**Kick-off memo: portable electric cold fogger**

Cleaning contractors, poultry keepers and pest controllers want a portable electric ULV fogger, a cold mist sprayer that one person carries from room to room. It is a mid-priced professional tool. Cost counts, but a unit that fails on a job costs us more. We plan 10,000 a year.

**Use**
- It fogs quaternary ammonium disinfectants and water-based insecticides. Strong chlorine and acids are excluded.
- Most of the liquid leaves in droplets under 30 µm.
- The flow adjusts from fully shut to at least 250 ml/min.
- One filling gives at least 3.5 litres of usable liquid. It is poured through a funnel with a 25 mm stem, without taking the unit apart.
- The spray can be aimed at least 30° up and 30° down while the unit stands on the floor. The aim holds against 4 N·m after tightening by hand with at most 3 N·m.
- It runs for 20 minutes at a time, indoors, at 5 to 40 °C, in its own mist.
- The user takes out any air filter without tools. With the filter out, nothing thicker than 6 mm can pass the inlet openings.

**Size and handling**
- Empty mass is at most 4.5 kg with the cord.
- It fits a van shelf space 350 mm long, 300 mm wide and 470 mm high, aimed level, with the cord coiled elsewhere.
- It is carried full by its handle, with a factor of 1.5 on its weight.

**Supply**
- It runs on 220 V from a NEMA 6-15 outlet, which has two live poles and earth, and draws at most 1,500 W.
- It meets the usual radio interference limits for motor appliances.

**Means**
We have an assembly hall and the suppliers usual in the sprayer trade: sheet metal, die casting, plastic and rubber moulding, machining, cold heading, plating, cable sets and catalogue parts.

**Design reasoning**

**What the brief sets**

Four litres of liquid and a mass budget of 3.9 kg make 7.9 kg, so the handle carries about 80 N. The other loads are 4 N·m on the aim and 3 N·m on its hand screw. Mist and drips reach every outside surface, and some liquid will run back inside.

**Decisions**

1. **Air tears up the liquid.** A pump at about 70 bar would also make fine droplets, but 250 ml/min would then pass through one hole of about 0.25 mm, which clogs. With fast air the liquid spouts can be 1.8 mm wide, and the grooves that feed them at least 1 mm. A bought vacuum blower of 1,200 W supplies the air, at an estimated 26 l/s and 18 kPa.

2. **The nozzles also lift the liquid.** Each of the three nozzles has two rings of eight vanes with opposite swirl. The rear vortex passes round the spout and sucks there, at an estimated 7 kPa, or 0.7 m of water. The highest spout stands 0.31 m above the last liquid with the head level, and 0.38 m with it fully raised. No pump is needed.

3. **A wide tank with a tilting head on top.** A tank 160 mm across would need 185 mm of depth for 3.5 litres, about 100 mm more than this one, and the unit would stand some 520 mm high. The tank is therefore 256 mm across and holds 4.0 litres at a level of about 85 mm. Tilting the whole unit by 30° would slope the liquid by 145 mm from side to side and leave about 0.75 litres (2/3 x 125.5³ mm³ x tan 30°) out of reach of a pickup beside the tilt axis. That would miss the 3.5 litres, so only the head tilts.

4. **The tank's lid is the yoke.** The central neck takes a screw cap with two lugs, and the head turns between them 206 mm above the floor. The cap's thread has a lead of 5 mm and 1.6 mm of overlap, because the full tank hangs from it. An 88 x 4 O-ring under the cap is squeezed by 20%.

5. **Friction holds the aim.** Teeth in 15° steps would move the spray 1.3 m at a distance of 5 m. An M8 wing screw clamps one lug against a rubber washer and the head's foot instead. 3 N·m gives about 3 / (0.2 x 0.008) = 1,900 N. On a mean radius of about 12.3 mm, where pad and lug both back the washer, 4 N·m then needs a friction coefficient of only 0.17. The square nut presses on the foot with 1,900 N / 201 mm² = 9 MPa. Ribs on the housing meet the lugs at 40° up and down.

6. **The housing is the pressure chamber.** Air enters at the rear through filter and louvres, passes through the blower and its motor, and leaves at the nose. This cools the windings. 18 kPa on the 136 mm fan shell pushes it back with about 260 N, so the cover has two support rings tied by 16 ribs. Two EPDM gaskets and a foam ring hold the blower clear of hard plastic. Flame-retardant PP, 2.5 to 3 mm thick, encloses the mains parts. A 3 mm drain lets out liquid that runs back from the spouts.

7. **A hollow grip above the barrel.** The grip is 21 mm square at its rear. Where it leaves its post, 1.5 x 80 N x 45 mm / 780 mm³ gives about 6.9 MPa, against a yield stress of about 25 MPa for PP. A plate at the front end stops the hand.

8. **A needle valve on the tank's shoulder.** A stainless needle closes a 4.5 mm brass seat. It lifts 1 mm in 288°, between two hard stops, and opens 4.7 mm². A slender taper meters the first half of the lift and a blunt point the second. A stem O-ring keeps air out, and its friction holds the setting.

9. **Sharing the liquid.** The top spout stands 37.5 mm above the lower two. Its feed groove is 2 x 1 mm and theirs are 1 x 1 mm.

10. **Both poles are switched.** Both blades of the plug are live, so a sealed two-pole switch breaks both. It is rated for an 8 A motor load, and 1,200 W / 220 V is 5.5 A. A suppressor sits behind it at the motor. The earth core has the most slack, so it pulls tight last.

**Making the pieces at 10,000 a year**

- **Tank:** blow-moulded HDPE, with both necks and the valve's boss in the parting plane, round corners, coarse threads and a flat floor. The openings are cut afterwards.
- **Housing, cover, hand stop:** injection-moulded PP. The housing's core draws rearwards, so handle and foot are hollow from behind. Slides form the pivot pads and switch opening.
- **Yoke cap:** moulded PP. Its steep thread can't be stripped off a core, so it is cut on a lathe, in step with the lugs.
- **Filler cap:** moulded PP with a shallow thread that strips off.
- **Nozzle block:** four acetal plates, moulded by straight pull except for the barb, then ultrasonically welded. Pegs and tongue are 0.2 mm oversize to melt in.
- **Valve:** body and gland nut from brass hexagon bar, needle from 303 stainless bar. Sleeve is moulded acetal; dial and knob are moulded ABS.
- **Wing screw:** cold-headed, zinc-plated steel stud with glass-filled nylon moulded over it.
- **Soft parts:** blower gaskets are compression moulded. Flat rings are die-cut, with webs wider than their thickness. The filter is dimpled and trimmed in a warm die.
- **Bought:** blower, switch, suppressor, cord with plug, hoses, clips, strainer, nipple, grommets, O-rings, cord bush, earth terminal, nuts, screws, lock washers and thrust washer.

**Assembly**

1. Weld the nozzle block, clip on its hose and screw it into the nose. Lead the hose out through its grommet.
2. Pass the cord in through its hole and out of the housing's rear. Fit suppressor and earth to the motor, put on both gaskets and slide the blower in from behind, drawing the cord back.
3. Connect and snap in the switch, then the cord bush.
4. Slide the square nuts into the foot. Add foam ring, cover, six screws, filter and hand stop.
5. Build the valve on the bench, set the dial to the shut needle, tighten the gland nut and press on the knob. Push the valve into the tank from outside, strainer first.
6. Screw on the yoke cap, lower in the head with its two friction washers, and fit pivot screw and wing screw.
7. Connect the hose and fit the filler cap. Test earth, insulation and flow.

**Check against the brief**

| Target | Verdict |
|---|---|
| Droplets under 30 µm | to be tested |
| Shut to 250 ml/min | to be tested; estimate 330 from a full tank, a tenth less when nearly empty, and only about 270 with the head fully raised as well; if that falls short, the feed grooves must be wider |
| 3.5 l usable | met: 4.0 l, less about 0.1 l left behind |
| 25 mm funnel | met: 32 mm bore |
| Aim 30° up and down | met: 40° each way |
| Holds 4 N·m at 3 N·m | to be tested wet; needs friction of 0.17 |
| 20 minute runs, 5 to 40 °C, in its own mist | to be tested, with the insulation measured while damp, since the misty air passes live windings |
| Resistance to the listed liquids | to be tested by soaking |
| Filter out without tools | met: held by its own squeeze |
| Inlet openings 6 mm | met: the slots narrow to 5 mm |
| 4.5 kg with cord | to be tested by weighing; estimate 3.2 without the cord, inside the 3.9 kg budget |
| 350 x 300 x 470 mm | met: about 310 over the hose loop, 264 over the filler cap, 424 over the hand stop |
| Handle, factor 1.5 | to be tested at 120 N through grip, lugs and thread |
| 220 V, NEMA 6-15, 1,500 W | met: 1,200 W |
| Radio interference | to be tested |
| Mid-range cost | not costed |

**Trade-offs I accept**

- The filler cap leans about 8 mm out past the tank, where it can be knocked.
- Below about 50 ml/min only the lower two nozzles fog.
- The welded nozzle block can't be opened. It is cleaned by fogging rinse water.
- The drain costs a little air.
- The yoke has no turntable, so the user aims sideways by turning the tank.

design.py (build123d, millimetres) builds the pieces and their assembly, and ends with product, the parts list, where each made piece names the folder of its shop programs. Its other words: bodies: what moves as one, the first standing still; joins: how the copies of a body hold; joints: a tree, each at 0 in the pose drawn; after: joints that move first; holds_by: the pair that keeps a setting, or hand, or load; stops: copies that meet at the end of a range; cables: drawn only; order: each copy with the way it comes from, and how far; show: about six seconds of the product at work; comes_out: pulls right out; in_place: wound, tied or threaded where it sits; carries: the load of its use; yearly: how many are made in a year; spec: the ratings, loads, sizes and flows of such a product. Part 1 of 2:

FILE: design.py
"""Portable electric ULV cold fogger: three nozzles, 4 litre tank, 220 V, 1200 W."""
from math import cos, radians, sin, tan

from build123d import *


WALL, DRAFT = 2.5, 0.6

# Tank and caps
TANK_R, WALL_TOP, SHOULDER_R, SHOULDER_Z, CONE_TOP = 128, 74, 121, 78.5, 126
NECK_R, NECK_Z, LEAD, RIDGE, FLANK, CREST, THREAD_PLAY = 53, 131, 5, 2, 15, 1.3, 0.4  # a deep trapezoidal thread: it carries the full tank
GROOVE_ROOT, GROOVE_Z = NECK_R + THREAD_PLAY + RIDGE, NECK_Z + LEAD + 0.4  # the yoke cap's thread
GROOVE_W, RELIEF = 2, (152.5, 160)  # its width at the root, and its run-out
FILLER_NECK_R, FILLER_NECK_Z, FILLER_LEAD, FILLER_RIDGE, FILLER_TAPER = 22, -13.5, 4, 0.95, 1.5  # a round thread: its cap strips off the core
NECK_TOP, MOUTH_D, DOME_R, FILLER_BORE, VALVE_HOLE, VENT_D = 160.5, 82, 39, 32, 14, 1.2
FILLER_Y, FILLER_Z, FILLER_LEAN, FILLER_STEM_R = -108.5, 125, 15, 18.5
CAP_R, CAP_DEPTH, CAP_RIBS = 26.5, 16, 32
YOKE_R, YOKE_BOTTOM, YOKE_TOP, YOKE_RIBS = 58, 141, 166.5, 16
SEAL_R, SEAL_CORD, SQUEEZED = 46, 4, 1.6  # neck O-ring; flat seals of 2 mm as fitted

# Tilt pivot
PIVOT_Z, TILT = 206, 40
LUG_TOP, LUG_W, LUG_IN, LUG_OUT, LUG_WEB, GUSSET_X = 216, 42, 41.5, 51, 4.5, 12
PAD_R, PAD_X, SPIGOT_R, NUT_AF, NUT_H, PIVOT_HOLES = 16, 45.2, 9, 16, 6.5, (8.4, 6.4)
STUD_D, STUD_LENGTH, STUD_THREAD, THRUST_T = 14, 30, 26, 3
HUB_R, HUB_LENGTH, WING_SPAN, WING_END = 10.5, 34, 70, 55
WING_T = 5

# Head: its z runs forward from the pivot, its y up from the blower's axis
AXIS_Z, REAR, BAND_END, BARREL_END, NOSE, FACE = 291, -12.5, 36, 84, 156, 160
BAND_R, BARREL_R, NOSE_R = 76.5, 66, 50.5
NOZZLE_CIRCLE, LOBE_R, LOBE_HUB, NOZZLE_D = 25, 21, 27, 20
RIB_ROWS = (32, 75.5, 5), (BARREL_END, 75, 4), (137, 57.5, 3)  # z, radius, width: tapered for draft
EAR_CIRCLE, EAR_R, EAR_ROOT, EAR_FLANK, EAR_END, TAB_SCREW_Y = 79.5, 8.5, 68, 20, 33, 83.5
PILOT, CLEAR, SCREW_BOSS_R, SCREW_GRIP = 3.3, 4.5, 4.2, 11  # for 4.2 mm thread-forming screws
POST_TOP, POST_END, FINGER_Y, GRIP, GRIP_END = 119, 28, 88, 21, 118.5
GRIP_Y, GRIP_TIP = POST_TOP - GRIP / 2, GRIP - 2 * (GRIP_END - REAR) * tan(radians(DRAFT))
FOOT_X, FOOT_Y, FOOT_END = 40, -96, 24
PIVOT_Y, NUT_X = PIVOT_Z - AXIS_Z, FOOT_X - WALL - NUT_H / 2 - 0.2
COVER_FACE, EAR_FACE, GRILLE, GRILLE_T, COLLAR_END, COLLAR_R = -15.5, -17, -22, 3, -41, 48.5
LOUVRES, LOUVRE_PITCH, GRILLE_R = 7, 11.5, 45
FILTER_D, FILTER_T, DIMPLE_PITCH, DIMPLE_R, DIMPLE_DEPTH = 95, 4, 7, 1.2, 1
STOP_SIDE, STOP_T, SOCKET = 48, 3, 11
BUSH_ANGLE, BUSH_D, BUSH_FLATS, GROMMET_D, DRAIN_D, SWITCH_L, SWITCH_W = 200, 13, 11.6, 11, 3, 19.2, 12.9

# Blower and nozzle block
FAN_R, FRAME_R, FRAME_END, MOTOR_END, BRUSH_Z, FRAME_HOLE_X, FRAME_HOLE_Y = 68, 44, 66, 106, 86, 27, 25
CASE_L, CASE_W, CASE_H, CASE_Y, CASE_LUG_T, TAB_X, TAB_Y, TAB_H = 32, 18, 22, 29.5, 1, 10, 4.5, 7  # the motor's suppressor
GASKET_T, GASKET_BORE, GASKET_RIDGE, BEAD_R, BEAD_SQUEEZE, COVER_SEAT, COVER_RIBS, DISH_R = 5, 120, 1.5, 68.5, 0.7, REAR + 6, 16, 53
FAN_REAR, FAN_FRONT = COVER_SEAT + GASKET_T - BEAD_SQUEEZE, BAND_END - WALL - GASKET_T + BEAD_SQUEEZE
PLATE, CHANNEL_PLATE, SWIRL_R, BACK_HUB = 2, 3.5, 16, 26
GATE_FLAT = NOZZLE_CIRCLE + LOBE_R - 4  # 1 under the nozzle cap's rim
TONGUE, WELD = 1, 0.1  # depth of the shear welds, and what melts off each side
GROOVE_H, GROOVES = 1, (2, 1, 1, 7)  # to the top spout, the lower two and the inlet: the narrow ones make up for the top one's height
VANES, VANE_CIRCLE, VANE_H, VANE_SLANT = 8, 11.5, 5, 65
OUTLET_D, THROAT_D, THROAT_L, SPOUT_D, PEG_D, INLET_Y, BARB = 14.5, 9, 10, 1.8, 3, -18, 12
CAP_Z = FACE - WALL - PLATE
SWIRL_Z = CAP_Z - VANE_H - PLATE
SPOUT_Z = SWIRL_Z - VANE_H - CHANNEL_PLATE
BACK_Z, SPOUT_H = SPOUT_Z - PLATE, SWIRL_Z + PLATE - SPOUT_Z

# Metering valve: its z runs up from the underside of its hexagon
VALVE_Y, BOSS_R, BOSS_TOP = 99, 16, 108.5
DIAL_R, FLANGE_T, DIAL_T, KNOB_R, KNOB_Z, KNOB_H = 19, 1.5, 1.5, 13, 16, 22
BOSS_FLAT, KEY_W, KEY_END = 12, 16, -12  # the sleeve's tongue lies on a flat of the boss
VALVE_AF, HEX_H, PORT_Z, BODY_TOP, SHANK_D, SHANK_BARB, BUSH_END, SHANK_END = 17, 11.5, 5, 23.5, 9.6, 11, -8, -12
TAIL_BORE, SEAT_END, SEAT_D, SEAT_Z, BORE_D, TAP_Z, THREAD_Z = 3.4, -4, 4.5, 1.5, 6, 12, 14
TAPER_ANGLE, POINT_ANGLE, TIP_R, TAPER_R, WAIST, RING_Z, GROOVE_R = 20, 70, 1, 2.4, (2.5, 6.5), 9.5, 1.8
STEM_R, STEM_FLAT, HUB_H, STEM_TOP = 3, 1.5, 6, 35.5
LIFT, NEEDLE_PITCH, GLAND_TOP, GLAND_THREAD_END = 1, 1.25, 28.5, 24.5
HOSE_D, HOSE_BORE, BARB_D, BARB_NECK, BARB_TIP, CLIP_W, CLIP_Z = 8, 5, 6.2, 5.4, 4, 5, 2
NIPPLE_HEX, HOSE_END, STRAINER_D, STRAINER_H, STRAINER_Z = 6, 25, 12, 16, 3
TAPER_SLOPE, POINT_SLOPE = 1 / tan(radians(TAPER_ANGLE / 2)), 1 / tan(radians(POINT_ANGLE / 2))
KNEE_R, KNEE_Z = SEAT_D / 2 - LIFT / 2 / TAPER_SLOPE, SEAT_Z - LIFT / 2  # the slender taper meters the first half of the lift, the point the second
TIP_Z, NEEDLE_R, TAIL_END, DIAL_TOP = KNEE_Z - (KNEE_R - TIP_R) * POINT_SLOPE, BORE_D / 2 - 0.05, SHANK_END - BARB, HEX_H + FLANGE_T + DIAL_T
COLLAR_Z, COLLAR_TOP = THREAD_Z + 2.5 * NEEDLE_PITCH, GLAND_TOP - WALL - LIFT  # the needle's thread stays clear of the tap's lead
VALVE_TURN = 360 * LIFT / NEEDLE_PITCH
TICKS = 65, 185, VALVE_TURN  # low, medium and maximum: 0.55, 2.1 and 4.7 mm2, for about 70, 225 and 330 ml/min

# Rings cut from sheet (outside, bore, thickness)
FILLER_GASKET, FRICTION_WASHER, SPACER = (45.8, FILLER_BORE, 2), (2 * PAD_R, 2 * SPIGOT_R - 0.4, 1.5), (GASKET_BORE + 1, GASKET_BORE - 16, 6)

UP, CUT = (Align.CENTER, Align.CENTER, Align.MIN), Mode.SUBTRACT


def polar(r, angle, z=0):
    return Vector(r * cos(radians(angle)), r * sin(radians(angle)), z)


def port(r, angle, z, lean=0):
    """A place on the head's wall: z points outward and x along the head."""
    return Rot(Z=angle) * Pos(r, 0, z) * Rot(Y=90 - lean)


HEAD = Location(Plane.YZ.shift_origin((0, 0, AXIS_Z)))
FILLER = Pos(0, FILLER_Y, FILLER_Z) * Rot(X=FILLER_LEAN)
VALVE = Pos(0, VALVE_Y, BOSS_TOP + SQUEEZED) * Rot(Z=-90)
OUTLET = Pos(0, VALVE_AF / 2, PORT_Z) * Rot(X=-90)
LOCK = Pos(0, LUG_OUT + THRUST_T, PIVOT_Z) * Rot(X=-90) * Rot(Z=90)
TAIL, STRAINER = VALVE * Pos(Z=SHANK_END) * Rot(X=180), Pos(0, VALVE_Y, STRAINER_Z + STRAINER_H)
INLET, NIPPLE = Pos(0, INLET_Y, BACK_Z) * Rot(X=180), VALVE * OUTLET * Pos(Z=NIPPLE_HEX)
PLUG = Pos(202, -141, 0) * Rot(Z=-16) * Rot(X=90)
SWITCH, BUSH, GROMMET = Pos(27, 0) * port(53.5, 90, 103, DRAFT), port(BARREL_R - 0.1, BUSH_ANGLE, 53), port(59.7, 270, 112, 12)
DRAIN, GRIP_SCREW, SUPPRESSOR = port(BARREL_R, 270, BAND_END + DRAIN_D), Pos(0, GRIP_Y, GRIP_END), Pos(0, CASE_Y, FRAME_END)
EARTH, CASE_SCREW = [Pos(side * FRAME_HOLE_X, FRAME_HOLE_Y, FRAME_END) for side in (-1, 1)]
EARS = [Rot(Z=45 + 90 * k) for k in range(4)]
EAR_SCREWS = [turn * Pos(EAR_CIRCLE, 0) for turn in EARS]
TAB_SCREWS = [Pos(0, side * TAB_SCREW_Y) for side in (1, -1)]
NOZZLES = [Pos(polar(NOZZLE_CIRCLE, 90 + 120 * k)) for k in range(3)]
PEGS = [Pos(polar(15, angle)) for angle in (30, 150)]
PIVOTS = [Pos(0, PIVOT_Y) * Rot(Y=side * 90) for side in (1, -1)]


# Features that the pieces share
def outline(*points):
    """A closed outline; a third number rounds its corner."""
    with BuildSketch() as shape:
        Polygon(*[p[:2] for p in points], align=None)
        for x, y, radius in (p for p in points if len(p) == 3):
            fillet(shape.vertices().sort_by_distance((x, y, 0))[0], radius)
    return shape.sketch


def turned(*points, inset=0, at=Pos(), mode=Mode.ADD):
    """Revolves an (r, z) outline about z; with inset, the room inside a wall of that thickness."""
    with BuildSketch(at * Location(Plane.XZ)) as section:
        add(outline(*points))
        if inset:
            mirror(about=Plane.YZ)
            offset(amount=-inset)
            split(bisect_by=Plane.YZ)
    revolve(section.sketch, Axis.Z.located(at), mode=mode)


def rod(d, z0, z1, *places, mode=Mode.ADD):
    """A cylinder from z0 up to z1 at each place."""
    with Locations(*[place * Pos(Z=z0) for place in places or [Pos()]]):
        Cylinder(d / 2, z1 - z0, align=UP, mode=mode)


def cone(r0, r1, z0, z1, *places, mode=Mode.ADD):
    """A drafted pin or hole from z0 up to z1 at each place."""
    with Locations(*[place * Pos(Z=z0) for place in places or [Pos()]]):
        Cone(r0, r1, z1 - z0, align=UP, mode=mode)


def prism(shape, z0, z1, taper=DRAFT, mode=Mode.ADD):
    """Extrudes a sketch from z0 to z1, narrowing by the draft."""
    for face in shape.faces():
        solid = Solid.extrude(Pos(Z=z0) * face, (0, 0, z1 - z0))
        sides = solid.faces().filter_by(Plane.XY, reverse=True)
        add(solid.draft(sides, Plane((0, 0, z0), z_dir=(0, 0, z1 - z0)), taper) if taper else solid, mode=mode)


def barb(length, at):
    """A hose tail with one barb, along z."""
    turned((0, 0), (BARB_NECK / 2, 0), (BARB_NECK / 2, length - BARB_TIP), (BARB_D / 2, length - BARB_TIP), (HOSE_BORE / 2, length), (0, length), at=at)


def ridge(r, z, lead, turns, height, crest, flank, taper=0):
    """A coarse right-hand thread that starts at (r, z) and stands out by height, or inward if that is negative."""
    sunk = 0.5 if height > 0 else -0.5
    half = crest / 2 + abs(height + sunk) * tan(radians(flank))
    with BuildPart() as thread:
        with BuildLine():
            Helix(lead, lead * turns, r, center=(0, 0, z), cone_angle=-taper)
        with BuildSketch(Plane.XZ):
            Polygon((r - sunk, z - half), (r + height + 0.1 * (height < 0), z - crest / 2), (r + height, z + crest / 2), (r - sunk, z + half), align=None)
        sweep(is_frenet=True)
    return Rot(Z=180) * thread.part


def on_filler(z, inside=False):
    """(r, z) on the tapering filler neck, or on the bore of its cap."""
    return FILLER_NECK_R + inside * (FILLER_RIDGE + 0.2) - (z - FILLER_NECK_Z) * tan(radians(FILLER_TAPER)), z


def lobes(r, hub):
    """The three-lobed outline of nose and nozzle block."""
    with BuildSketch() as shape:
        Circle(hub)
        with Locations(*NOZZLES):
            Circle(r)
    return shape.sketch


def ears(inset=0):
    """The four screw ears round the blower band."""
    apex = EAR_CIRCLE + (EAR_R - inset) / sin(radians(EAR_FLANK))
    half = (apex - EAR_ROOT) * tan(radians(EAR_FLANK))
    with BuildSketch() as shape:
        with Locations(*EARS):
            add(outline((EAR_ROOT, -half), (apex, 0, EAR_R - inset), (EAR_ROOT, half)))
    return shape.sketch


def post(inset=0):
    root, top, y = 29 - inset, 13.5 - inset, POST_TOP - inset
    return outline((-root, 62), (root, 62), (top, y, 1.5), (-top, y, 1.5))


def foot(inset=0):
    x, y = FOOT_X - inset, FOOT_Y + inset
    return outline((-x, y, 2), (x, y, 2), (x, -58), (-x, -58))


def make_ring(outside, bore, thickness):
    with BuildPart() as ring:
        rod(outside, 0, thickness)
        rod(bore, 0, thickness, mode=CUT)
    return ring.part


# Tank and its caps
def tank_body(inset=0):
    """The tank as blown, with its blow dome: the outside, or the room in it."""
    corner, neck = (4.6, NECK_R + 0.1) if inset else (3, NECK_R)  # the wall fills the corners, and thins where it sinks into the thread
    dome = NECK_TOP + 25
    with BuildPart() as boss:
        with BuildSketch(Plane.XY.offset(WALL_TOP - 2)):
            with Locations((0, VALVE_Y)):
                Circle(BOSS_R - inset)
            split(bisect_by=Plane.XZ.offset(inset - VALVE_Y - BOSS_FLAT))
        extrude(amount=BOSS_TOP - WALL_TOP + 2 - inset)
        fillet(boss.edges().filter_by(Axis.Z) + boss.edges().group_by(Axis.Z)[-1], corner - inset)
    with BuildPart() as body:  # a flat floor, since two mould halves don't release an arched one
        turned((0, 0), (TANK_R, 0, 9), (TANK_R, WALL_TOP, 10), (SHOULDER_R + 2, SHOULDER_Z), (SHOULDER_R, SHOULDER_Z), (neck, CONE_TOP, 3),
               (neck, NECK_TOP, corner), (DOME_R, NECK_TOP), (DOME_R, dome), (0, dome), inset=inset)
        turned((0, -48), (FILLER_STEM_R, -48), (FILLER_STEM_R, -23, 3), (*on_filler(-17), corner), (*on_filler(0), corner), (0, 0),
               inset=inset, at=FILLER)
        add(boss.part)
        if inset:
            fillet(body.edges().filter_by(GeomType.BSPLINE), 3)
        else:
            add(ridge(NECK_R, NECK_Z, LEAD, 5, RIDGE, CREST, FLANK))
            add(FILLER * ridge(FILLER_NECK_R, FILLER_NECK_Z, FILLER_LEAD, 2, FILLER_RIDGE, 1, 35, FILLER_TAPER))
    return body.part


def make_tank():
    with BuildPart() as tank:
        add(tank_body())
        add(tank_body(WALL), mode=CUT)
        split(bisect_by=Plane.XY.offset(NECK_TOP), keep=Keep.BOTTOM)
        rod(MOUTH_D, NECK_TOP - 2 * WALL, NECK_TOP, mode=CUT)
        rod(FILLER_BORE, -2 * WALL, 1, FILLER, mode=CUT)
        rod(VALVE_HOLE, -3 * WALL, 0, VALVE, mode=CUT)
    return tank.part


def make_filler_cap():
    top = SQUEEZED + WALL
    with BuildPart() as cap:
        land = FILLER_BORE / 2 - 0.5  # backs the gasket over the whole lip of the neck
        turned((0, SQUEEZED + 2), (land - 1.5, SQUEEZED + 2), (land, SQUEEZED), (*on_filler(SQUEEZED, True), 0.5), on_filler(-CAP_DEPTH, True),
               (CAP_R, -CAP_DEPTH), (CAP_R - 0.5, top - 1.5), (CAP_R - 2, top), (21, top), (19.5, top + 2), (0, top + 2))
        with BuildSketch() as ribs:
            with PolarLocations(CAP_R, CAP_RIBS):
                Rectangle(3.4, 2.8)
        prism(ribs.sketch, -CAP_DEPTH, top - 3, 1)
        add(ridge(*on_filler(FILLER_NECK_Z + FILLER_LEAD - 1.7, True), FILLER_LEAD, 1.5, -FILLER_RIDGE, 1, 35, FILLER_TAPER))
        rod(VENT_D, 0, top + 2, mode=CUT)
    return cap.part


def yoke_moulding():
    roof, web, bore = NECK_TOP + 0.8 * SEAL_CORD, LUG_OUT - LUG_WEB, NECK_R + THREAD_PLAY
    with BuildSketch() as section:  # the lugs are channels
        add(outline((-LUG_W / 2, LUG_IN), (LUG_W / 2, LUG_IN), (LUG_W / 2, LUG_OUT + 0.3), (-LUG_W / 2, LUG_OUT + 0.3)))
        with Locations((0, web - 5.4)):
            RectangleRounded(LUG_W - 7, 10, 1.2, mode=CUT)
    with BuildPart() as lug:
        prism(section.sketch, YOKE_TOP, LUG_TOP)
        with Locations(*[Pos(x, web + 0.5, YOKE_TOP) * Rot(X=90) for x in (-GUSSET_X, GUSSET_X)]):
            Wedge(2.6, 24, 14, 0.3, 0, 2.3, 2, align=(Align.CENTER, Align.MIN, Align.MIN))
    with BuildPart() as yoke:
        turned((0, roof), (bore - 0.1, roof, 1), (bore + 0.15, YOKE_BOTTOM), (YOKE_R, YOKE_BOTTOM), (YOKE_R - 0.3, YOKE_TOP - 0.5),
               (YOKE_R - 0.8, YOKE_TOP), (0, YOKE_TOP))
        for r in (SEAL_R - 2.6, SEAL_R + 4.2):  # walls of the O-ring groove: the ring is stretched over the inner one
            turned((r - 1, NECK_TOP), (r + 1, NECK_TOP), (r + 1.1, roof), (r - 1.1, roof))
        cone(2.3, 2, YOKE_BOTTOM, YOKE_TOP - 3, *PolarLocations(YOKE_R - 0.2, YOKE_RIBS).local_locations)
        with PolarLocations(0, 2):
            add(lug.part)
        for place, d in zip(PIVOTS, PIVOT_HOLES):
            rod(d, LUG_IN, YOKE_R, HEAD * place, mode=CUT)
    return yoke.part


def make_yoke_cap():  # its thread is cut after moulding, and bears on the underside of the neck's
    with BuildPart() as yoke:
        add(yoke_moulding())
        add(ridge(NECK_R + THREAD_PLAY, GROOVE_Z, LEAD, 4, RIDGE, GROOVE_W, FLANK), mode=CUT)
        rod(2 * GROOVE_ROOT + 0.2, *RELIEF, mode=CUT)
    return yoke.part


# Head
def head_shell(inset=0):
    """Blower band, barrel and nose: the outside, or the pressure chamber in it."""
    with BuildPart() as shell:
        turned((0, REAR - 2 * inset), (BAND_R, REAR - 2 * inset), (BAND_R - 0.5, BAND_END, 4), (BARREL_R, BAND_END, 1), (BARREL_R - 0.5, BARREL_END),
               (NOSE_R, NOSE, 18), (0, NOSE), inset=inset)
        prism(lobes(LOBE_R - inset, LOBE_HUB - inset), FACE - 20, FACE - inset)
        ledge = SWITCH * Rot(Z=-DRAFT) * Pos(Z=-inset)  # a flat for the switch, half raised and half sunk
        with Locations(ledge * Pos(inset - 15, inset - 10)):
            Box(50, 20, 20, align=(Align.MIN, Align.MIN, Align.MAX))
        with Locations(ledge * Pos(inset + 13, inset + 9.5)):
            Box(50, 30, 20, align=(Align.MAX, Align.MAX, Align.MIN), mode=CUT)
    return shell.part


def handle(inset=0):
    """Post and grip: the outside, or the hollow in them."""
    with BuildPart() as frame:
        prism(post(inset), REAR, POST_END - inset)
        with Locations(Pos(0, FINGER_Y, POST_END + 10) * Rot(Y=90)):  # room for the forefinger
            Cylinder(13 + inset, 60, mode=CUT)
        with BuildSketch() as grip:
            with Locations((0, GRIP_Y)):
                RectangleRounded(GRIP - 2 * inset, GRIP - 2 * inset, 5 - inset)
        prism(grip.sketch, REAR, GRIP_END - inset)
    return frame.part


def housing_cores():
    """The hollows of handle, foot and screw ears, less their bosses."""
    nuts = Locations((NUT_X, PIVOT_Y), (-NUT_X, PIVOT_Y))
    with BuildSketch() as foot_room:  # a slot at each side takes a square nut from behind
        add(foot(WALL))
        with nuts:
            Rectangle(NUT_H + 5, 60, mode=CUT)
            Rectangle(NUT_H + 0.6, NUT_AF + 1)
            with Locations((0, NUT_AF + 0.5)):
                Rectangle(NUT_H + 0.6, 11)
    with BuildSketch() as nut_stops:
        with nuts:
            Rectangle(NUT_H + 2, WALL)
    with BuildSketch() as ties:
        with GridLocations(0, 2 * BAND_R + 4, 1, 2):
            Rectangle(3, 10)
    with BuildSketch() as ear_rooms:  # cored from the front
        add(ears(2.2))
        Circle(BAND_R - 0.4, mode=CUT)
    with BuildPart() as cores:
        add(handle(WALL))
        prism(foot_room.sketch, REAR, FOOT_END - WALL)
        cone(BAND_R - 0.4, BAND_R + 0.1, REAR, BAND_END, mode=CUT)
        prism(nut_stops.sketch, FOOT_END, NUT_AF / 2 + 0.1, mode=CUT)
        prism(ties.sketch, POST_END, REAR, mode=CUT)
        cone(SCREW_BOSS_R, SCREW_BOSS_R + 0.5, REAR, POST_END, *TAB_SCREWS, mode=CUT)
        cone(SCREW_BOSS_R - 0.3, SCREW_BOSS_R - 0.1, -SCREW_GRIP, 0, GRIP_SCREW, mode=CUT)
        prism(ear_rooms.sketch, EAR_END, REAR + 3)
        rod(2 * SCREW_BOSS_R, REAR, REAR + SCREW_GRIP, *EAR_SCREWS, mode=CUT)
    return cores.part

def tilt_stops():
    """A rib over each lug; its two slopes land flat on the lug's top at the ends of the tilt"""
    with BuildSketch() as section:
        with GridLocations(2 * LUG_OUT - 4, 0, 2, 1), Locations((0, PIVOT_Y + PAD_R + 1)):
            Rectangle(4, 12, align=(Align.CENTER, Align.MIN))
    with BuildPart() as stops:
        prism(section.sketch, REAR, -REAR)
        with Locations(*[Pos(0, PIVOT_Y) * Rot(X=angle) * Pos(Y=LUG_TOP - PIVOT_Z) for angle in (-TILT, TILT)]):
            Box(2 * YOKE_R, LUG_W, 2 * LUG_W, align=(Align.CENTER, Align.MAX, Align.CENTER), mode=CUT)
    return stops.part


def housing_moulding():
    with BuildPart() as rib:
        for z, r, width in RIB_ROWS:
            with BuildSketch(Plane.XY.offset(z)):
                with Locations((r, 0)):
                    Rectangle(16, width, align=(Align.MAX, Align.CENTER))
        loft(ruled=True)
    with BuildPart() as housing:
        add(head_shell())
        add(handle())
        prism(foot(), REAR, FOOT_END)
        prism(ears(), REAR, EAR_END)
        with Locations(*EARS):
            add(rib.part)
        add(tilt_stops())
        rod(2 * PAD_R, FOOT_X - 1.5, PAD_X, *PIVOTS)
        split(bisect_by=Plane.XY.offset(REAR))
        rod(2 * SPIGOT_R, PAD_X, PAD_X + 0.7, *PIVOTS)
        add([head_shell(WALL), housing_cores()], mode=CUT)
        for place, d in zip(PIVOTS, PIVOT_HOLES):
            rod(d, NUT_X - 10, LUG_OUT, place, mode=CUT)
        with BuildSketch(Plane.ZY) as pockets:  # they core the pads and key their washers
            with Locations((0, PIVOT_Y)):
                with PolarLocations(SPIGOT_R - 2.4, 8):
                    Circle(1.3)
                with Locations(*[(max(p.X, REAR + 3), p.Y) for p in (polar(PAD_R - 3.7, 15 + 30 * k) for k in range(12))]):
                    Circle(1.7)
        for side in (1, -1):
            extrude(Pos(X=side * LUG_OUT) * pockets.sketch, LUG_OUT - FOOT_X - 0.3, dir=(-side, 0, 0), mode=CUT)
        rod(PILOT, REAR, REAR + SCREW_GRIP, *EAR_SCREWS, mode=CUT)
        cone(PILOT / 2, PILOT / 2 - 0.3, REAR, FOOT_END - 3, *TAB_SCREWS, mode=CUT)
        rod(PILOT, -SCREW_GRIP, 0, GRIP_SCREW, mode=CUT)
        rod(NOZZLE_D, NOSE, FACE, *NOZZLES, mode=CUT)
        rod(CLEAR, NOSE, FACE, mode=CUT)
        with Locations(SWITCH.position):  # the 19 x 13 cut-out of a snap-in rocker switch
            Box(SWITCH_W, 10, SWITCH_L, mode=CUT)
    return housing.part


def make_housing():
    with BuildPart() as housing:
        add(housing_moulding())
        with BuildSketch(BUSH):  # a double-D hole keys the cord grip
            Circle(BUSH_D / 2)
            Rectangle(BUSH_FLATS, BUSH_D + 1, mode=Mode.INTERSECT)
        extrude(amount=5, both=True, mode=CUT)
        rod(GROMMET_D, -6, 3, GROMMET, mode=CUT)  # far enough forward to clear the yoke cap with the nose down
        rod(DRAIN_D, -2 * WALL, 1, DRAIN, mode=CUT)  # lets out what drips back from the spouts, well below the motor
    return housing.part


def make_rear_cover():
    floor = GRILLE + GRILLE_T
    with BuildSketch() as plate:
        Circle(BAND_R)
        add([post(), foot(), ears()])
    with BuildPart() as slots:  # each slot narrows to 5 over its sloping louvre
        with BuildSketch(Plane.YZ):
            with GridLocations(LOUVRE_PITCH, 0, LOUVRES, 1):
                Polygon((-4, GRILLE), (4.2, GRILLE), (4, floor), (-1, floor), (-4, GRILLE + 0.8), align=None)
        extrude(amount=GRILLE_R, both=True)
        rod(2 * GRILLE_R, GRILLE, REAR, mode=Mode.INTERSECT)
    with BuildSketch() as ribs:  # one behind each louvre
        with Locations((0, 1.5)), GridLocations(0, LOUVRE_PITCH, 1, LOUVRES - 1):
            Rectangle(2 * DISH_R, 2.2)
        Circle(DISH_R - 3, mode=Mode.INTERSECT)
    with BuildSketch() as seat:  # one ring for the gasket's bead and one for the spacer, tied by ribs that centre the cover
        for r, width in ((BEAD_R, 2.6), (DISH_R + 5.5, 2.2)):
            Circle(r + width / 2)
            Circle(r - width / 2, mode=CUT)
        with PolarLocations(DISH_R + 5.5, COVER_RIBS, 180 / COVER_RIBS):
            Rectangle(BAND_R - WALL - DISH_R - 5.8, 2, align=(Align.MIN, Align.CENTER))
    with BuildSketch() as pegs:  # they keep the square nuts on the pivot's axis
        with Locations((NUT_X, PIVOT_Y), (-NUT_X, PIVOT_Y)):
            Rectangle(2, NUT_AF - 4)
    with BuildPart() as cover:
        prism(plate.sketch, REAR, COVER_FACE)
        prism(ears(), REAR, EAR_FACE)
        turned((0, COVER_FACE), (0, GRILLE), (COLLAR_R - 2, GRILLE), (COLLAR_R - 1.8, COLLAR_END), (COLLAR_R - 0.3, COLLAR_END), (COLLAR_R, GRILLE),
               (55, GRILLE), (58.5, COVER_FACE))
        turned((0, floor), (DISH_R, floor), (DISH_R + 0.1, floor + 2), (56, COVER_FACE + 1, 2), (57, REAR), (0, REAR), mode=CUT)
        add(slots.part, mode=CUT)
        prism(ribs.sketch, floor, floor + 4.5, 1)
        prism(seat.sketch, REAR, COVER_SEAT)
        prism(pegs.sketch, REAR, -NUT_AF / 2 - 0.2)
        rod(CLEAR, EAR_FACE, REAR, *EAR_SCREWS, *TAB_SCREWS, mode=CUT)
    return cover.part


def make_hand_stop():
    with BuildPart() as stop:
        with BuildSketch():
            RectangleRounded(STOP_SIDE, STOP_SIDE, 10)
        extrude(amount=STOP_T)
        with BuildSketch():
            Rectangle(GRIP_TIP + 4, GRIP_TIP + 4)
        extrude(amount=-SOCKET, taper=DRAFT)
        with BuildSketch(Plane.XY.offset(-SOCKET)):
            RectangleRounded(GRIP_TIP + 0.6, GRIP_TIP + 0.6, 1.5)
        extrude(amount=SOCKET, taper=1, mode=CUT)
        turned((5, STOP_T), (7, STOP_T), (6.6, STOP_T + 3), (5.2, STOP_T + 3))  # rim round the screw head
        rod(CLEAR, 0, STOP_T, mode=CUT)
    return stop.part


def make_filter_pad():
    with BuildPart() as pad:
        cone(FILTER_D / 2, FILTER_D / 2 - 0.1, 0, FILTER_T)
        grid = GridLocations(DIMPLE_PITCH, DIMPLE_PITCH, 13, 13).local_locations  # blind dimples: all the air goes through foam
        cone(DIMPLE_R, DIMPLE_R - 0.3, 0, DIMPLE_DEPTH, *[place for place in grid if place.position.length < FILTER_D / 2 - 2.5], mode=CUT)
    return pad.part


def make_blower_gasket():  # an angle ring that grips the rim of the fan shell; its bead bears on the housing's shoulder or the cover's seat
    outer, inner, back = BAND_R - WALL, FAN_R - 0.6, 1.5 - GASKET_T
    skirt = outer - GASKET_RIDGE  # only a narrow ridge seals in the housing's bore, so the blower slides in by hand
    with BuildPart() as gasket:
        turned((GASKET_BORE / 2, 0), (GASKET_BORE / 2, back), (BEAD_R - 1.5, back), (BEAD_R - 1, -GASKET_T), (BEAD_R + 1, -GASKET_T), (BEAD_R + 1.5, back),
               (skirt, back), (outer, 0), (outer, 1), (skirt, 1 + GASKET_RIDGE), (skirt, 10, 1), (inner, 10), (inner, 0))
    return gasket.part


def make_spacer():  # dense foam, wedged in the rear gasket between cover and fan shell, so that the blower touches nothing hard
    return make_ring(*SPACER)


# Nozzle block
def vanes(hand):
    """A ring of slanted vanes behind each nozzle; hand gives the way of the swirl."""
    with BuildSketch() as rings:
        with Locations(*NOZZLES):
            with PolarLocations(VANE_CIRCLE, VANES):
                Rectangle(9, 1.5, rotation=hand * VANE_SLANT)
    prism(rings.sketch, 0, -VANE_H, 1)


def channel(margin=0):
    """The liquid's way from the inlet to the middle, and on to the three spouts."""
    with BuildSketch() as shape:
        for end, width in zip([place.position for place in NOZZLES] + [Vector(0, INLET_Y)], GROOVES):
            SlotCenterPoint(end / 2, end, width + 2 * margin)
    return shape.sketch


def make_nozzle_cap():  # outlets, front vanes and screw boss
    boss = 2 * VANE_H + PLATE
    with BuildPart() as cap:
        extrude(lobes(LOBE_R - 3, LOBE_HUB - 3), PLATE)
        split(bisect_by=Plane.XZ.offset(-GATE_FLAT))  # a flat keeps the gate's vestige clear of the housing
        rod(NOZZLE_D - 0.3, PLATE, PLATE + WALL, *NOZZLES)
        cone(OUTLET_D / 2, OUTLET_D / 2 + 1, 0, PLATE + WALL, *NOZZLES, mode=CUT)
        vanes(1)
        cone(SCREW_BOSS_R - 0.2, SCREW_BOSS_R, -boss, 0)
        cone(PILOT / 2 + 0.1, PILOT / 2 - 0.05, -boss, PLATE, mode=CUT)
        rod(PEG_D, 0, PLATE, *PEGS, mode=CUT)
    return cap.part


def make_swirl_plate():  # each throat leads the rear vortex out through the front one, so that its core sucks at the spout
    with BuildPart() as plate:
        extrude(lobes(SWIRL_R, SWIRL_R + 3), PLATE)
        vanes(-1)
        rod(PEG_D + 2 * WELD, PLATE, PLATE + VANE_H + TONGUE, *PEGS)  # pegs, welded into the cap and the spout plate
        rod(PEG_D + 2 * WELD, -VANE_H - TONGUE, 0, *PEGS)
        cone(THROAT_D / 2 + 1.3, THROAT_D / 2 + 1.1, PLATE, THROAT_L, *NOZZLES)
        cone(THROAT_D / 2, THROAT_D / 2 + 0.1, 0, THROAT_L, *NOZZLES, mode=CUT)
        rod(2 * SCREW_BOSS_R + 0.1, 0, PLATE, mode=CUT)
    return plate.part


def make_spout_plate():  # three liquid spouts, fed through a channel in the back
    with BuildPart() as plate:
        prism(lobes(SWIRL_R, BACK_HUB), 0, CHANNEL_PLATE, 1)
        cone(2.6, 1.7, CHANNEL_PLATE, SPOUT_H, *NOZZLES)
        extrude(channel(1), TONGUE, mode=CUT)
        extrude(channel(), TONGUE + GROOVE_H, mode=CUT)
        cone(SPOUT_D / 2 + 0.2, SPOUT_D / 2, 0, SPOUT_H, *NOZZLES, mode=CUT)
        rod(PEG_D, 0, CHANNEL_PLATE, *PEGS, mode=CUT)
    return plate.part


def make_back_plate():  # its tongue is welded into the step round the channel; carries the hose barb
    inlet = Pos(0, INLET_Y)
    with BuildPart() as plate:
        extrude(lobes(SWIRL_R, BACK_HUB), PLATE)
        extrude(channel(1 + WELD), PLATE + TONGUE)
        barb(BARB, inlet * Rot(X=180))
        cone(1.6, 1.45, -BARB, PLATE + TONGUE, inlet, mode=CUT)
    return plate.part


# Tilt lock
def make_wing_stud():  # M8 with a knurled shank
    with BuildPart() as stud:
        turned((0, -STUD_THREAD), (3.2, -STUD_THREAD), (4, 0.8 - STUD_THREAD), (4, 0), (STUD_D / 2, 0), (STUD_D / 2, STUD_LENGTH, 0.5), (0, STUD_LENGTH))
    return stud.part


def make_wing():
    tip, root = WING_SPAN / 2, HUB_LENGTH - 6
    with BuildPart() as wing:
        with BuildSketch():
            Polygon((-tip, -1.4), (0, -WING_T / 2), (tip, -1.4), (tip, 1.4), (0, WING_T / 2), (-tip, 1.4), align=None)
        extrude(amount=WING_END)
        with BuildSketch(Plane.XZ):
            add(outline((0, root), (13, root), (23, HUB_LENGTH), (tip + 1, WING_END - 2, 1.5), (7, WING_END), (5, WING_END - 4), (0, WING_END - 4)))
            mirror(about=Plane.YZ)
        extrude(amount=WING_T, both=True, mode=Mode.INTERSECT)
        turned((0, 1), (HUB_R, 1), (HUB_R, HUB_LENGTH, 2), (0, HUB_LENGTH))
        add(make_wing_stud(), mode=CUT)
    return wing.part


def make_friction_washer():  # thin and hard (90 Shore A), so that the locked head doesn't rock
    return make_ring(*FRICTION_WASHER)


# Metering valve
def make_valve_body():  # barbed shank and hose tail below the hexagon, M14 x 1 above it, M8 inside, M5 port
    with BuildPart() as body:
        with BuildSketch():
            RegularPolygon(VALVE_AF / 2, 6, major_radius=False)
        extrude(amount=HEX_H)
        turned((0, SHANK_END), (HOSE_D / 2, SHANK_END), (SHANK_BARB / 2, BUSH_END), (SHANK_D / 2, BUSH_END), (SHANK_D / 2, 0), (6.3, 0), (6.3, HEX_H + 2),
               (7, HEX_H + 2), (7, BODY_TOP - 0.7), (6.3, BODY_TOP), (0, BODY_TOP))
        barb(BARB, Pos(Z=SHANK_END) * Rot(X=180))
        turned((0, TAIL_END), (TAIL_BORE / 2, TAIL_END), (TAIL_BORE / 2, SEAT_END - 0.2), (SEAT_D / 2, SEAT_END), (SEAT_D / 2, SEAT_Z), (BORE_D / 2, SEAT_Z),
               (BORE_D / 2, TAP_Z - 0.25), (3.4, TAP_Z), (3.4, THREAD_Z), (4, THREAD_Z), (4, BODY_TOP), (0, BODY_TOP), mode=CUT)
        rod(5, -VALVE_AF / 2, 0, OUTLET, mode=CUT)
    return body.part


# (r, z) of the needle from its tip to its M8 collar
NEEDLE_FRONT = [(TIP_R, TIP_Z), (KNEE_R, KNEE_Z), (TAPER_R, KNEE_Z + (TAPER_R - KNEE_R) * TAPER_SLOPE), (TAPER_R, WAIST[1]), (NEEDLE_R, WAIST[1] + 1),
                (NEEDLE_R, COLLAR_Z), (3.3, COLLAR_Z), (4, COLLAR_Z + 0.7), (4, COLLAR_TOP)]


def make_needle():  # a point and a slender taper, a waist at the port, an O-ring groove and a stem with a flat
    with BuildPart() as needle:
        turned((0, TIP_Z), *NEEDLE_FRONT, (STEM_R, COLLAR_TOP), (STEM_R, STEM_TOP - 0.5), (STEM_R - 0.5, STEM_TOP), (0, STEM_TOP))
        for z0, z1 in (WAIST, (RING_Z - 1, RING_Z + 1)):
            turned((GROOVE_R, z0), (BORE_D, z0), (BORE_D, z1), (GROOVE_R, z1), mode=CUT)
        with Locations((-STEM_FLAT, 0, STEM_TOP - HUB_H - 0.5)):
            Box(STEM_R, 2 * STEM_R, 2 * HUB_H, align=(Align.MAX, Align.CENTER, Align.MIN), mode=CUT)
    return needle.part


def make_gland_nut():  # M14 x 1: clamps sleeve and dial, and stops the needle
    with BuildPart() as nut:
        with BuildSketch(Plane.XY.offset(DIAL_TOP)):
            RegularPolygon(VALVE_AF / 2, 6, major_radius=False)
        extrude(amount=GLAND_TOP - DIAL_TOP)
        rod(14, HEX_H, GLAND_THREAD_END, mode=CUT)
        rod(13, HEX_H, GLAND_TOP - WALL, mode=CUT)
        rod(2 * STEM_R + 0.2, HEX_H, GLAND_TOP, mode=CUT)
    return nut.part


def make_valve_sleeve():  # carries the boss on up to the dial, and keys the valve to it
    hem = 0.4 - SQUEEZED
    with BuildSketch() as socket:  # takes the valve's hexagon
        Circle(BOSS_FLAT - 0.8)
        RegularPolygon(VALVE_AF / 2 + 0.05, 6, major_radius=False, mode=CUT)
    with BuildSketch() as tongue:
        Circle(BOSS_R)
        with Locations((-BOSS_FLAT - 0.1, 0)):
            Rectangle(BOSS_R, KEY_W, align=(Align.MAX, Align.CENTER), mode=Mode.INTERSECT)
    with BuildPart() as sleeve:
        turned((7.2, HEX_H), (BOSS_R - 2, HEX_H), (BOSS_R - 1.8, hem), (BOSS_R - 0.2, hem), (BOSS_R, HEX_H), (DIAL_R, HEX_H), (DIAL_R, HEX_H + FLANGE_T),
               (7.2, HEX_H + FLANGE_T))
        prism(socket.sketch, HEX_H, PORT_Z)
        prism(tongue.sketch, HEX_H, KEY_END)
        with BuildSketch(Plane.XZ.offset(-DIAL_R)):  # notch for the hose
            add(outline((-6.1, -2), (6.1, -2), (5.8, HEX_H), (-5.8, HEX_H)))
        extrude(amount=DIAL_R - 7.5, mode=CUT)
    return sleeve.part


def make_dial():  # turned until its dot meets the pointer of the shut valve, then clamped
    with BuildPart() as dial:
        turned((7.2, DIAL_TOP - DIAL_T), (DIAL_R - 0.3, DIAL_TOP - DIAL_T), (DIAL_R - 0.4, DIAL_TOP, 0.5), (7.2, DIAL_TOP))
        with BuildSketch(Plane.XY.offset(DIAL_TOP)):  # a dot for off; one, two and three ticks for low, medium and maximum
            with Locations((KNOB_R + 2.7, 0)):
                Circle(1.3)
            for count, angle in enumerate(TICKS, 1):
                with PolarLocations(KNOB_R + 2.7, 1, angle), GridLocations(0, 2, 1, count):
                    Rectangle(3.5, 1)
        extrude(amount=-0.4, mode=CUT)
    return dial.part


def make_knob():
    top, hub = KNOB_Z + KNOB_H, STEM_TOP - HUB_H
    with BuildPart() as knob:
        turned((0, top), (0, hub), (5, hub), (5.1, STEM_TOP, 0.8), (KNOB_R - 2.2, STEM_TOP, 0.8), (KNOB_R - 1.9, KNOB_Z), (KNOB_R + 0.1, KNOB_Z),
               (KNOB_R - 0.2, top - 0.5), (KNOB_R - 0.7, top))
        with BuildSketch(Plane.XY.offset(hub)):  # a tight bore for the 6 mm stem with its flat
            Circle(STEM_R - 0.03)
            split(bisect_by=Plane.YZ.offset(-STEM_FLAT))
        extrude(amount=HUB_H, mode=CUT)
        with Locations((KNOB_R - 4, 0, top)):  # pointer
            Box(5, 1, 0.8, mode=CUT)
    return knob.part


def make_filler_gasket():
    return make_ring(*FILLER_GASKET)


# Bought parts
def make_blower():  # fan shell with inlet eye, vented motor frame, brush holders, two tabs, and M4 holes for earth and suppressor
    with BuildPart() as blower:
        turned((0, FAN_REAR), (FAN_R, FAN_REAR, 1), (FAN_R, FAN_FRONT, 1), (FRAME_R, FAN_FRONT), (FRAME_R, FRAME_END, 3),
               (20, FRAME_END), (20, MOTOR_END, 4), (0, MOTOR_END))
        rod(36, FAN_REAR, MOTOR_END - 12, mode=CUT)
        rod(2 * FAN_R - 3, FAN_REAR + 1.5, FAN_FRONT - 2, mode=CUT)
        rod(2 * FRAME_R - 6, FAN_FRONT - 2, FRAME_END - 9, mode=CUT)
        rod(8.1, 0, MOTOR_END - 4, mode=CUT)
        with Locations((0, 0, FAN_FRONT + 15)), PolarLocations(FRAME_R, 4, 45):
            Box(14, 30, 16, mode=CUT)
        with Locations((0, 0, BRUSH_Z)):
            with PolarLocations(29, 2):
                Box(20, 14, 14)
            with PolarLocations(41, 2):
                Box(8, 0.8, 6.3)
        rod(4, -8.5, 0, EARTH, CASE_SCREW, mode=CUT)
    return blower.part


def make_rotor():  # the blower's impeller, armature and commutator
    with BuildPart() as rotor:
        rod(8, FAN_REAR + 5, MOTOR_END - 4.1)
        rod(2 * FAN_R - 20, FAN_REAR + 14, FAN_REAR + 16)
        rod(44, FAN_FRONT, FRAME_END - 12)
        rod(26, BRUSH_Z - 8, MOTOR_END - 12.1)
        with Locations((0, 0, FAN_REAR + 5)), PolarLocations(36, 9):
            Box(40, 1, 9, rotation=(0, 0, 35), align=UP)
    return rotor.part


def make_suppressor():  # a potted steel case with a fixing lug; 6.3 mm tabs, the upper two from the switch, the lower two to the motor
    hole = FRAME_HOLE_X, FRAME_HOLE_Y - CASE_Y
    with BuildPart() as suppressor:
        with BuildSketch():
            RectangleRounded(CASE_L, CASE_W, 2)
        extrude(amount=CASE_H)
        with BuildSketch():
            SlotCenterPoint((CASE_L / 2, hole[1]), hole, 8)
            with Locations(hole):
                Circle(CLEAR / 2, mode=CUT)
        extrude(amount=CASE_LUG_T)
        with Locations((0, 0, CASE_H)), GridLocations(2 * TAB_X, 2 * TAB_Y, 2, 2):
            Box(6.3, 0.8, TAB_H, align=UP)
    return suppressor.part

def make_ring_terminal():
    with BuildPart() as terminal:
        with BuildSketch():
            SlotCenterPoint((-2, 0), (0, 0), 8)
            Circle(2.15, mode=CUT)
        extrude(amount=0.8)
        rod(3.6, -13, -6, Pos(Z=1.9) * Rot(Y=90))
    return terminal.part


def make_switch():
    with BuildPart() as switch:
        Box(21, 15, 2, align=UP)
        with Locations((0, 0, -11)):
            Box(19, 12.7, 11, align=UP)
        with Locations((0, 0, -3.3)):  # snap wings
            Box(20.2, 6, 1.5)
        with Locations((0, 0, -14)), GridLocations(7, 7, 2, 2):
            Box(0.8, 4.8, 6)
        with Locations((0, 0, -4)):
            Box(17.4, 10.2, 6, align=UP, mode=CUT)
    return switch.part


def make_rocker():
    with BuildPart() as rocker:
        with BuildSketch(Plane.XZ):
            Polygon((0, -4), (7.5, 0), (8, 2.4), (0, 3), (-7, 5.2), (-8, 0), align=None)
        extrude(amount=5, both=True)
    return rocker.part


def make_cord_bush():
    r = BUSH_D / 2
    with BuildPart() as bush:
        turned((3.5, -7), (r - 0.5, -7), (r + 0.5, -3), (r - 0.05, -3), (r - 0.05, 0), (8, 0), (8, 4, 1.5), (3.5, 4))
        with Locations((0, 0, -7)), GridLocations(BUSH_FLATS + 1.9, 0, 2, 1):  # two flats key it in its hole
            Box(2, BUSH_D, 7, align=UP, mode=CUT)
    return bush.part


def make_valve_bush():  # snaps into the boss; the valve's shank then spreads it
    r, bore, under = VALVE_HOLE / 2, SHANK_D / 2 - 0.3, -SQUEEZED - WALL
    with BuildPart() as bush:
        turned((bore, BUSH_END), (r - 0.5, BUSH_END), (r + 1, under), (r, under), (r, -SQUEEZED), (r + 2, -SQUEEZED), (r + 2, 0), (bore, 0))
    return bush.part


def make_hose_clip():  # as pinched shut
    with BuildPart() as clip:
        with BuildSketch():
            Circle(HOSE_D / 2 + 0.3)
            with Locations((HOSE_D / 2 + 0.6, 0)):
                Rectangle(2.6, 3.5)
            Circle(HOSE_D / 2 - 0.2, mode=CUT)
        extrude(amount=CLIP_W)
    return clip.part


def make_grommet():
    r, bore = GROMMET_D / 2, HOSE_D / 2 - 0.25
    with BuildPart() as grommet:
        turned((bore, -4.3), (r, -4.3), (r + 0.8, -2.3), (r, -2.3), (r, 0.2), (r + 2, 0.2), (r + 2, 2.2), (bore, 2.2))
    return grommet.part


def make_plug():  # the pins of NEMA 6-15P
    with BuildPart() as plug:
        for z, width, height in ((0, 26, 21), (-28, 20, 18)):
            with BuildSketch(Plane.XY.offset(z)):
                RectangleRounded(width, height, 4, align=(Align.CENTER, Align.MIN))
        loft()
        with Locations((0, 18.5, -14)), GridLocations(6, 0, 2, 1):  # grip grooves
            Box(1.5, 5, 30, rotation=(6, 0, 0), mode=CUT)
        rod(14, -35, -28, Pos(0, 9))
        with Locations((-8.7, 5.5, 0), (8.7, 5.5, 0)):
            Box(6.4, 1.5, 17, align=UP)
        turned((0, 0), (2.4, 0), (2.4, 21, 2), (0, 21), at=Pos(0, 17))
    return plug.part


def make_screw(d, length, head_d, head_h, socket=0):
    """A round head with a cross recess, or with a hexagon socket of that size."""
    with BuildPart() as screw:
        turned((0, -length), (0.3 * d, -length), (d / 2, 0.4 * d - length), (d / 2, 0), (head_d / 2, 0), (head_d / 2, head_h, 0.7 * head_h), (0, head_h))
        with BuildSketch(Plane.XY.offset(head_h)):
            if socket:
                RegularPolygon(socket / 2, 6, major_radius=False)
            else:
                Rectangle(head_d / 2, 0.9)
                Rectangle(0.9, head_d / 2)
        extrude(amount=-0.6 * head_h, mode=CUT)
    return screw.part


def make_nut(d, across, height, sides):
    with BuildPart() as nut:
        with BuildSketch():
            RegularPolygon(across / 2, sides, major_radius=False, rotation=180 / sides)
            Circle(d / 2, mode=CUT)
        extrude(amount=height)
    return nut.part


def make_o_ring(bore, cord):
    with BuildPart() as ring:
        Torus((bore + cord) / 2, cord / 2)
    return ring.part


def make_nipple():
    with BuildPart() as nipple:
        add(make_nut(3, 8, NIPPLE_HEX, 6))
        rod(5, -4.5, 0)
        barb(BARB, Pos(Z=NIPPLE_HEX))
        rod(3, -4.5, NIPPLE_HEX + BARB, mode=CUT)
    return nipple.part


def make_strainer():  # a cup with its screen across the mouth, which faces the floor; its notched rim can't suck shut
    r = STRAINER_D / 2
    with BuildPart() as strainer:
        turned((0, 0), (r, 0, 2), (r, -STRAINER_H), (r - 1, -STRAINER_H), (r - 1, -2), (0, -2))
        barb(BARB, Pos())
        rod(TAIL_BORE, -2, BARB, mode=CUT)
        with Locations((0, 0, -STRAINER_H)):
            Box(STRAINER_D, 7, 2, mode=CUT)
        with Locations((0, 0, 3 - STRAINER_H)), GridLocations(2, 0, 4, 1):
            Box(0.6, STRAINER_D - 2.2, 0.6)
    return strainer.part


def make_hose(path):
    with BuildPart() as hose:
        with BuildSketch(Plane(path @ 0, z_dir=path % 0)):
            Circle(HOSE_D / 2)
            Circle(HOSE_BORE / 2, mode=CUT)
        sweep(path=path)
    return hose.part


def make_pickup_hose():  # from the valve's tail straight down to the strainer on the floor
    return make_hose(Line((TAIL * Pos(Z=1)).position, (STRAINER * Pos(Z=1)).position))


def make_feed_hose():  # from the nozzle block out through the grommet; its free loop is among the cables
    inlet = Axis.Z.located(INLET * Pos(Z=1))
    return make_hose(FilletPolyline(inlet.position, inlet.intersect(Axis.Z.located(GROMMET)), (GROMMET * Pos(Z=6)).position, radius=18.5))


if __name__ == "__main__":
    screw, gasket, friction, clip = make_screw(4.2, 13, 8, 3), make_blower_gasket(), make_friction_washer(), make_hose_clip()
    frame_screw, lock_washer = make_screw(4, 8, 8, 3), make_ring(8, 4.3, 0.5)
    nut_seat, barbs = Pos(Z=NUT_X - NUT_H / 2 + 0.1), (HEAD * INLET, TAIL, STRAINER, NIPPLE)
    assembly = Compound(children=[
        Pos() * make_tank(),  # Tank-1
        FILLER * make_filler_cap(),  # Filler cap-1
        FILLER * Pos(Z=SQUEEZED - FILLER_GASKET[2]) * make_filler_gasket(),  # Filler gasket-1
        Pos() * make_yoke_cap(),  # Yoke cap-1
        Pos(Z=NECK_TOP + 0.4 * SEAL_CORD) * make_o_ring(2 * SEAL_R - SEAL_CORD, SEAL_CORD),  # Neck O-ring-1
        HEAD * make_housing(),  # Housing-1
        HEAD * make_rear_cover(),  # Rear cover-1
        HEAD * Pos(Z=GRILLE - FILTER_T) * make_filter_pad(),  # Filter pad-1
        HEAD * GRIP_SCREW * make_hand_stop(),  # Hand stop-1
        HEAD * make_blower(),  # Blower-1
        HEAD * make_rotor(),  # Blower rotor-1
        HEAD * Pos(Z=FAN_FRONT) * Rot(X=180) * gasket,  # Blower gasket-1
        HEAD * Pos(Z=FAN_REAR) * gasket,  # Blower gasket-2
        HEAD * Pos(Z=(COVER_SEAT + FAN_REAR - SPACER[2]) / 2) * make_spacer(),  # Spacer-1
        HEAD * Pos(Z=CAP_Z) * make_nozzle_cap(),  # Nozzle cap-1
        HEAD * Pos(Z=SWIRL_Z) * make_swirl_plate(),  # Swirl plate-1
        HEAD * Pos(Z=SPOUT_Z) * make_spout_plate(),  # Spout plate-1
        HEAD * Pos(Z=BACK_Z) * make_back_plate(),  # Back plate-1
        *[HEAD * place * Pos(Z=EAR_FACE) * Rot(X=180) * screw for place in EAR_SCREWS],  # Screw
        *[HEAD * place * Pos(Z=COVER_FACE) * Rot(X=180) * screw for place in TAB_SCREWS],  # Screw
        HEAD * GRIP_SCREW * Pos(Z=STOP_T) * screw,  # Screw-7
        HEAD * Pos(Z=FACE) * screw,  # Screw-8
        HEAD * EARTH * lock_washer,  # Earth washer-1
        HEAD * EARTH * Pos(Z=0.5) * make_ring_terminal(),  # Earth terminal-1
        HEAD * EARTH * Pos(Z=1.3) * frame_screw,  # Earth screw-1
        HEAD * SUPPRESSOR * make_suppressor(),  # Suppressor-1
        HEAD * CASE_SCREW * Pos(Z=CASE_LUG_T) * lock_washer,  # Lock washer-1
        HEAD * CASE_SCREW * Pos(Z=CASE_LUG_T + 0.5) * frame_screw,  # Suppressor screw-1
        HEAD * SWITCH * make_switch(),  # Switch-1
        HEAD * SWITCH * make_rocker(),  # Switch rocker-1
        HEAD * BUSH * make_cord_bush(),  # Cord bush-1
        PLUG * make_plug(),  # Plug-1
        HEAD * GROMMET * make_grommet(),  # Grommet-1
        HEAD * make_feed_hose(),  # Feed hose-1
        *[HEAD * place * Pos(Z=PAD_X) * friction for place in PIVOTS],  # Friction washer
        HEAD * PIVOTS[0] * nut_seat * make_nut(8, NUT_AF, NUT_H, 4),  # Lock nut-1
        HEAD * PIVOTS[1] * nut_seat * make_nut(6, NUT_AF, NUT_H, 4),  # Pivot nut-1
        HEAD * PIVOTS[1] * Pos(Z=LUG_OUT) * make_screw(6, 25, 10.5, 3.3, socket=4),  # Pivot screw-1
        LOCK * Pos(Z=-THRUST_T) * make_ring(28, 9, THRUST_T),  # Thrust washer-1
        LOCK * make_wing_stud(),  # Wing stud-1
        LOCK * make_wing(),  # Wing-1
        VALVE * make_valve_body(),  # Valve body-1
        VALVE * make_needle(),  # Needle-1
        VALVE * Pos(Z=RING_Z) * make_o_ring(3.5, 1.5),  # Stem O-ring-1
        VALVE * make_gland_nut(),  # Gland nut-1
        VALVE * make_valve_sleeve(),  # Valve sleeve-1
        VALVE * make_dial(),  # Dial-1
        VALVE * make_knob(),  # Knob-1
        VALVE * make_valve_bush(),  # Valve bush-1
        VALVE * OUTLET * make_nipple(),  # Nipple-1
        NIPPLE * make_hose(Line((0, 0, 1), (0, 0, HOSE_END))),  # Feed hose end-1
        Pos() * make_pickup_hose(),  # Pickup hose-1
        STRAINER * make_strainer(),  # Strainer-1
        *[place * Pos(Z=CLIP_Z) * clip for place in barbs],  # Hose clip
        HEAD * GROMMET * Pos(Z=-4.3 - CLIP_W) * clip,  # Hose clip-5
    ])


def made(folder, material, finish, **more):
    return {"folder": folder, "material": material, "finish": finish, **more}


def bought(name, material, finish, **more):
    return {"bought": name, "material": material, "finish": finish, **more}


def threads(male, d, pitch, z0, z1):
    return {"male": male, "d": d, "pitch": pitch, "from": [0, 0, z0], "to": [0, 0, z1]}


def at(place, *point):
    """A point of a placed piece, in the product's frame."""
    return list((place * Pos(*point)).position)


def way(place, *direction):
    return list(Vector(at(place, *direction)) - place.position)


def lead(colour, *points):
    """One core inside the head, through points of the head's frame."""
    return {"d": 2.4, "finish": colour + " plastic", "through": [["head", at(HEAD, *p)] for p in points]}


def put(*copies, side, travel, **more):
    return {"put": list(copies), "from": side, "travel": travel, **more}


GREY, DARK, WHITE = "#c3c9cf plastic", "#565c63 plastic", "#eeeee8 plastic"
AHEAD, BEHIND, ABOVE, BELOW, LEFT, RIGHT = [1, 0, 0], [-1, 0, 0], [0, 0, 1], [0, 0, -1], [0, 1, 0], [0, -1, 0]
BLOWER = "through-flow vacuum blower with universal motor, 220 V 1200 W, 136 mm, with overcurrent cut-out and thermal fuse"
ROCKER = "sealed two-pole snap-in rocker switch with panel gasket, IP65, 250 V 12 A, 8 A motor load, 19 x 13"
HOSE = "soft polyurethane hose 5 x 8, oil and chemical resistant"
CORD_END, LOOP_START = at(BUSH, 0, 0, -9), at(NIPPLE, 0, 0, HOSE_END)
(LINE_1, LINE_2), (LOAD_1, LOAD_2) = [[at(SUPPRESSOR, x, y, CASE_H + TAB_H) for x in (TAB_X, -TAB_X)] for y in (TAB_Y, -TAB_Y)]
SUPPRESSOR_SET = ["Suppressor-1", "Lock washer-1", "Suppressor screw-1"]
COVER_SCREWS = [f"Screw-{k}" for k in range(1, 7)]
NOZZLE_BLOCK = ["Nozzle cap-1", "Swirl plate-1", "Spout plate-1", "Back plate-1"]

product = {
    "name": "Portable electric ULV cold fogger",
    "yearly": 10000,
    "pieces": {
        "Tank": made("tank", "HDPE", WHITE),
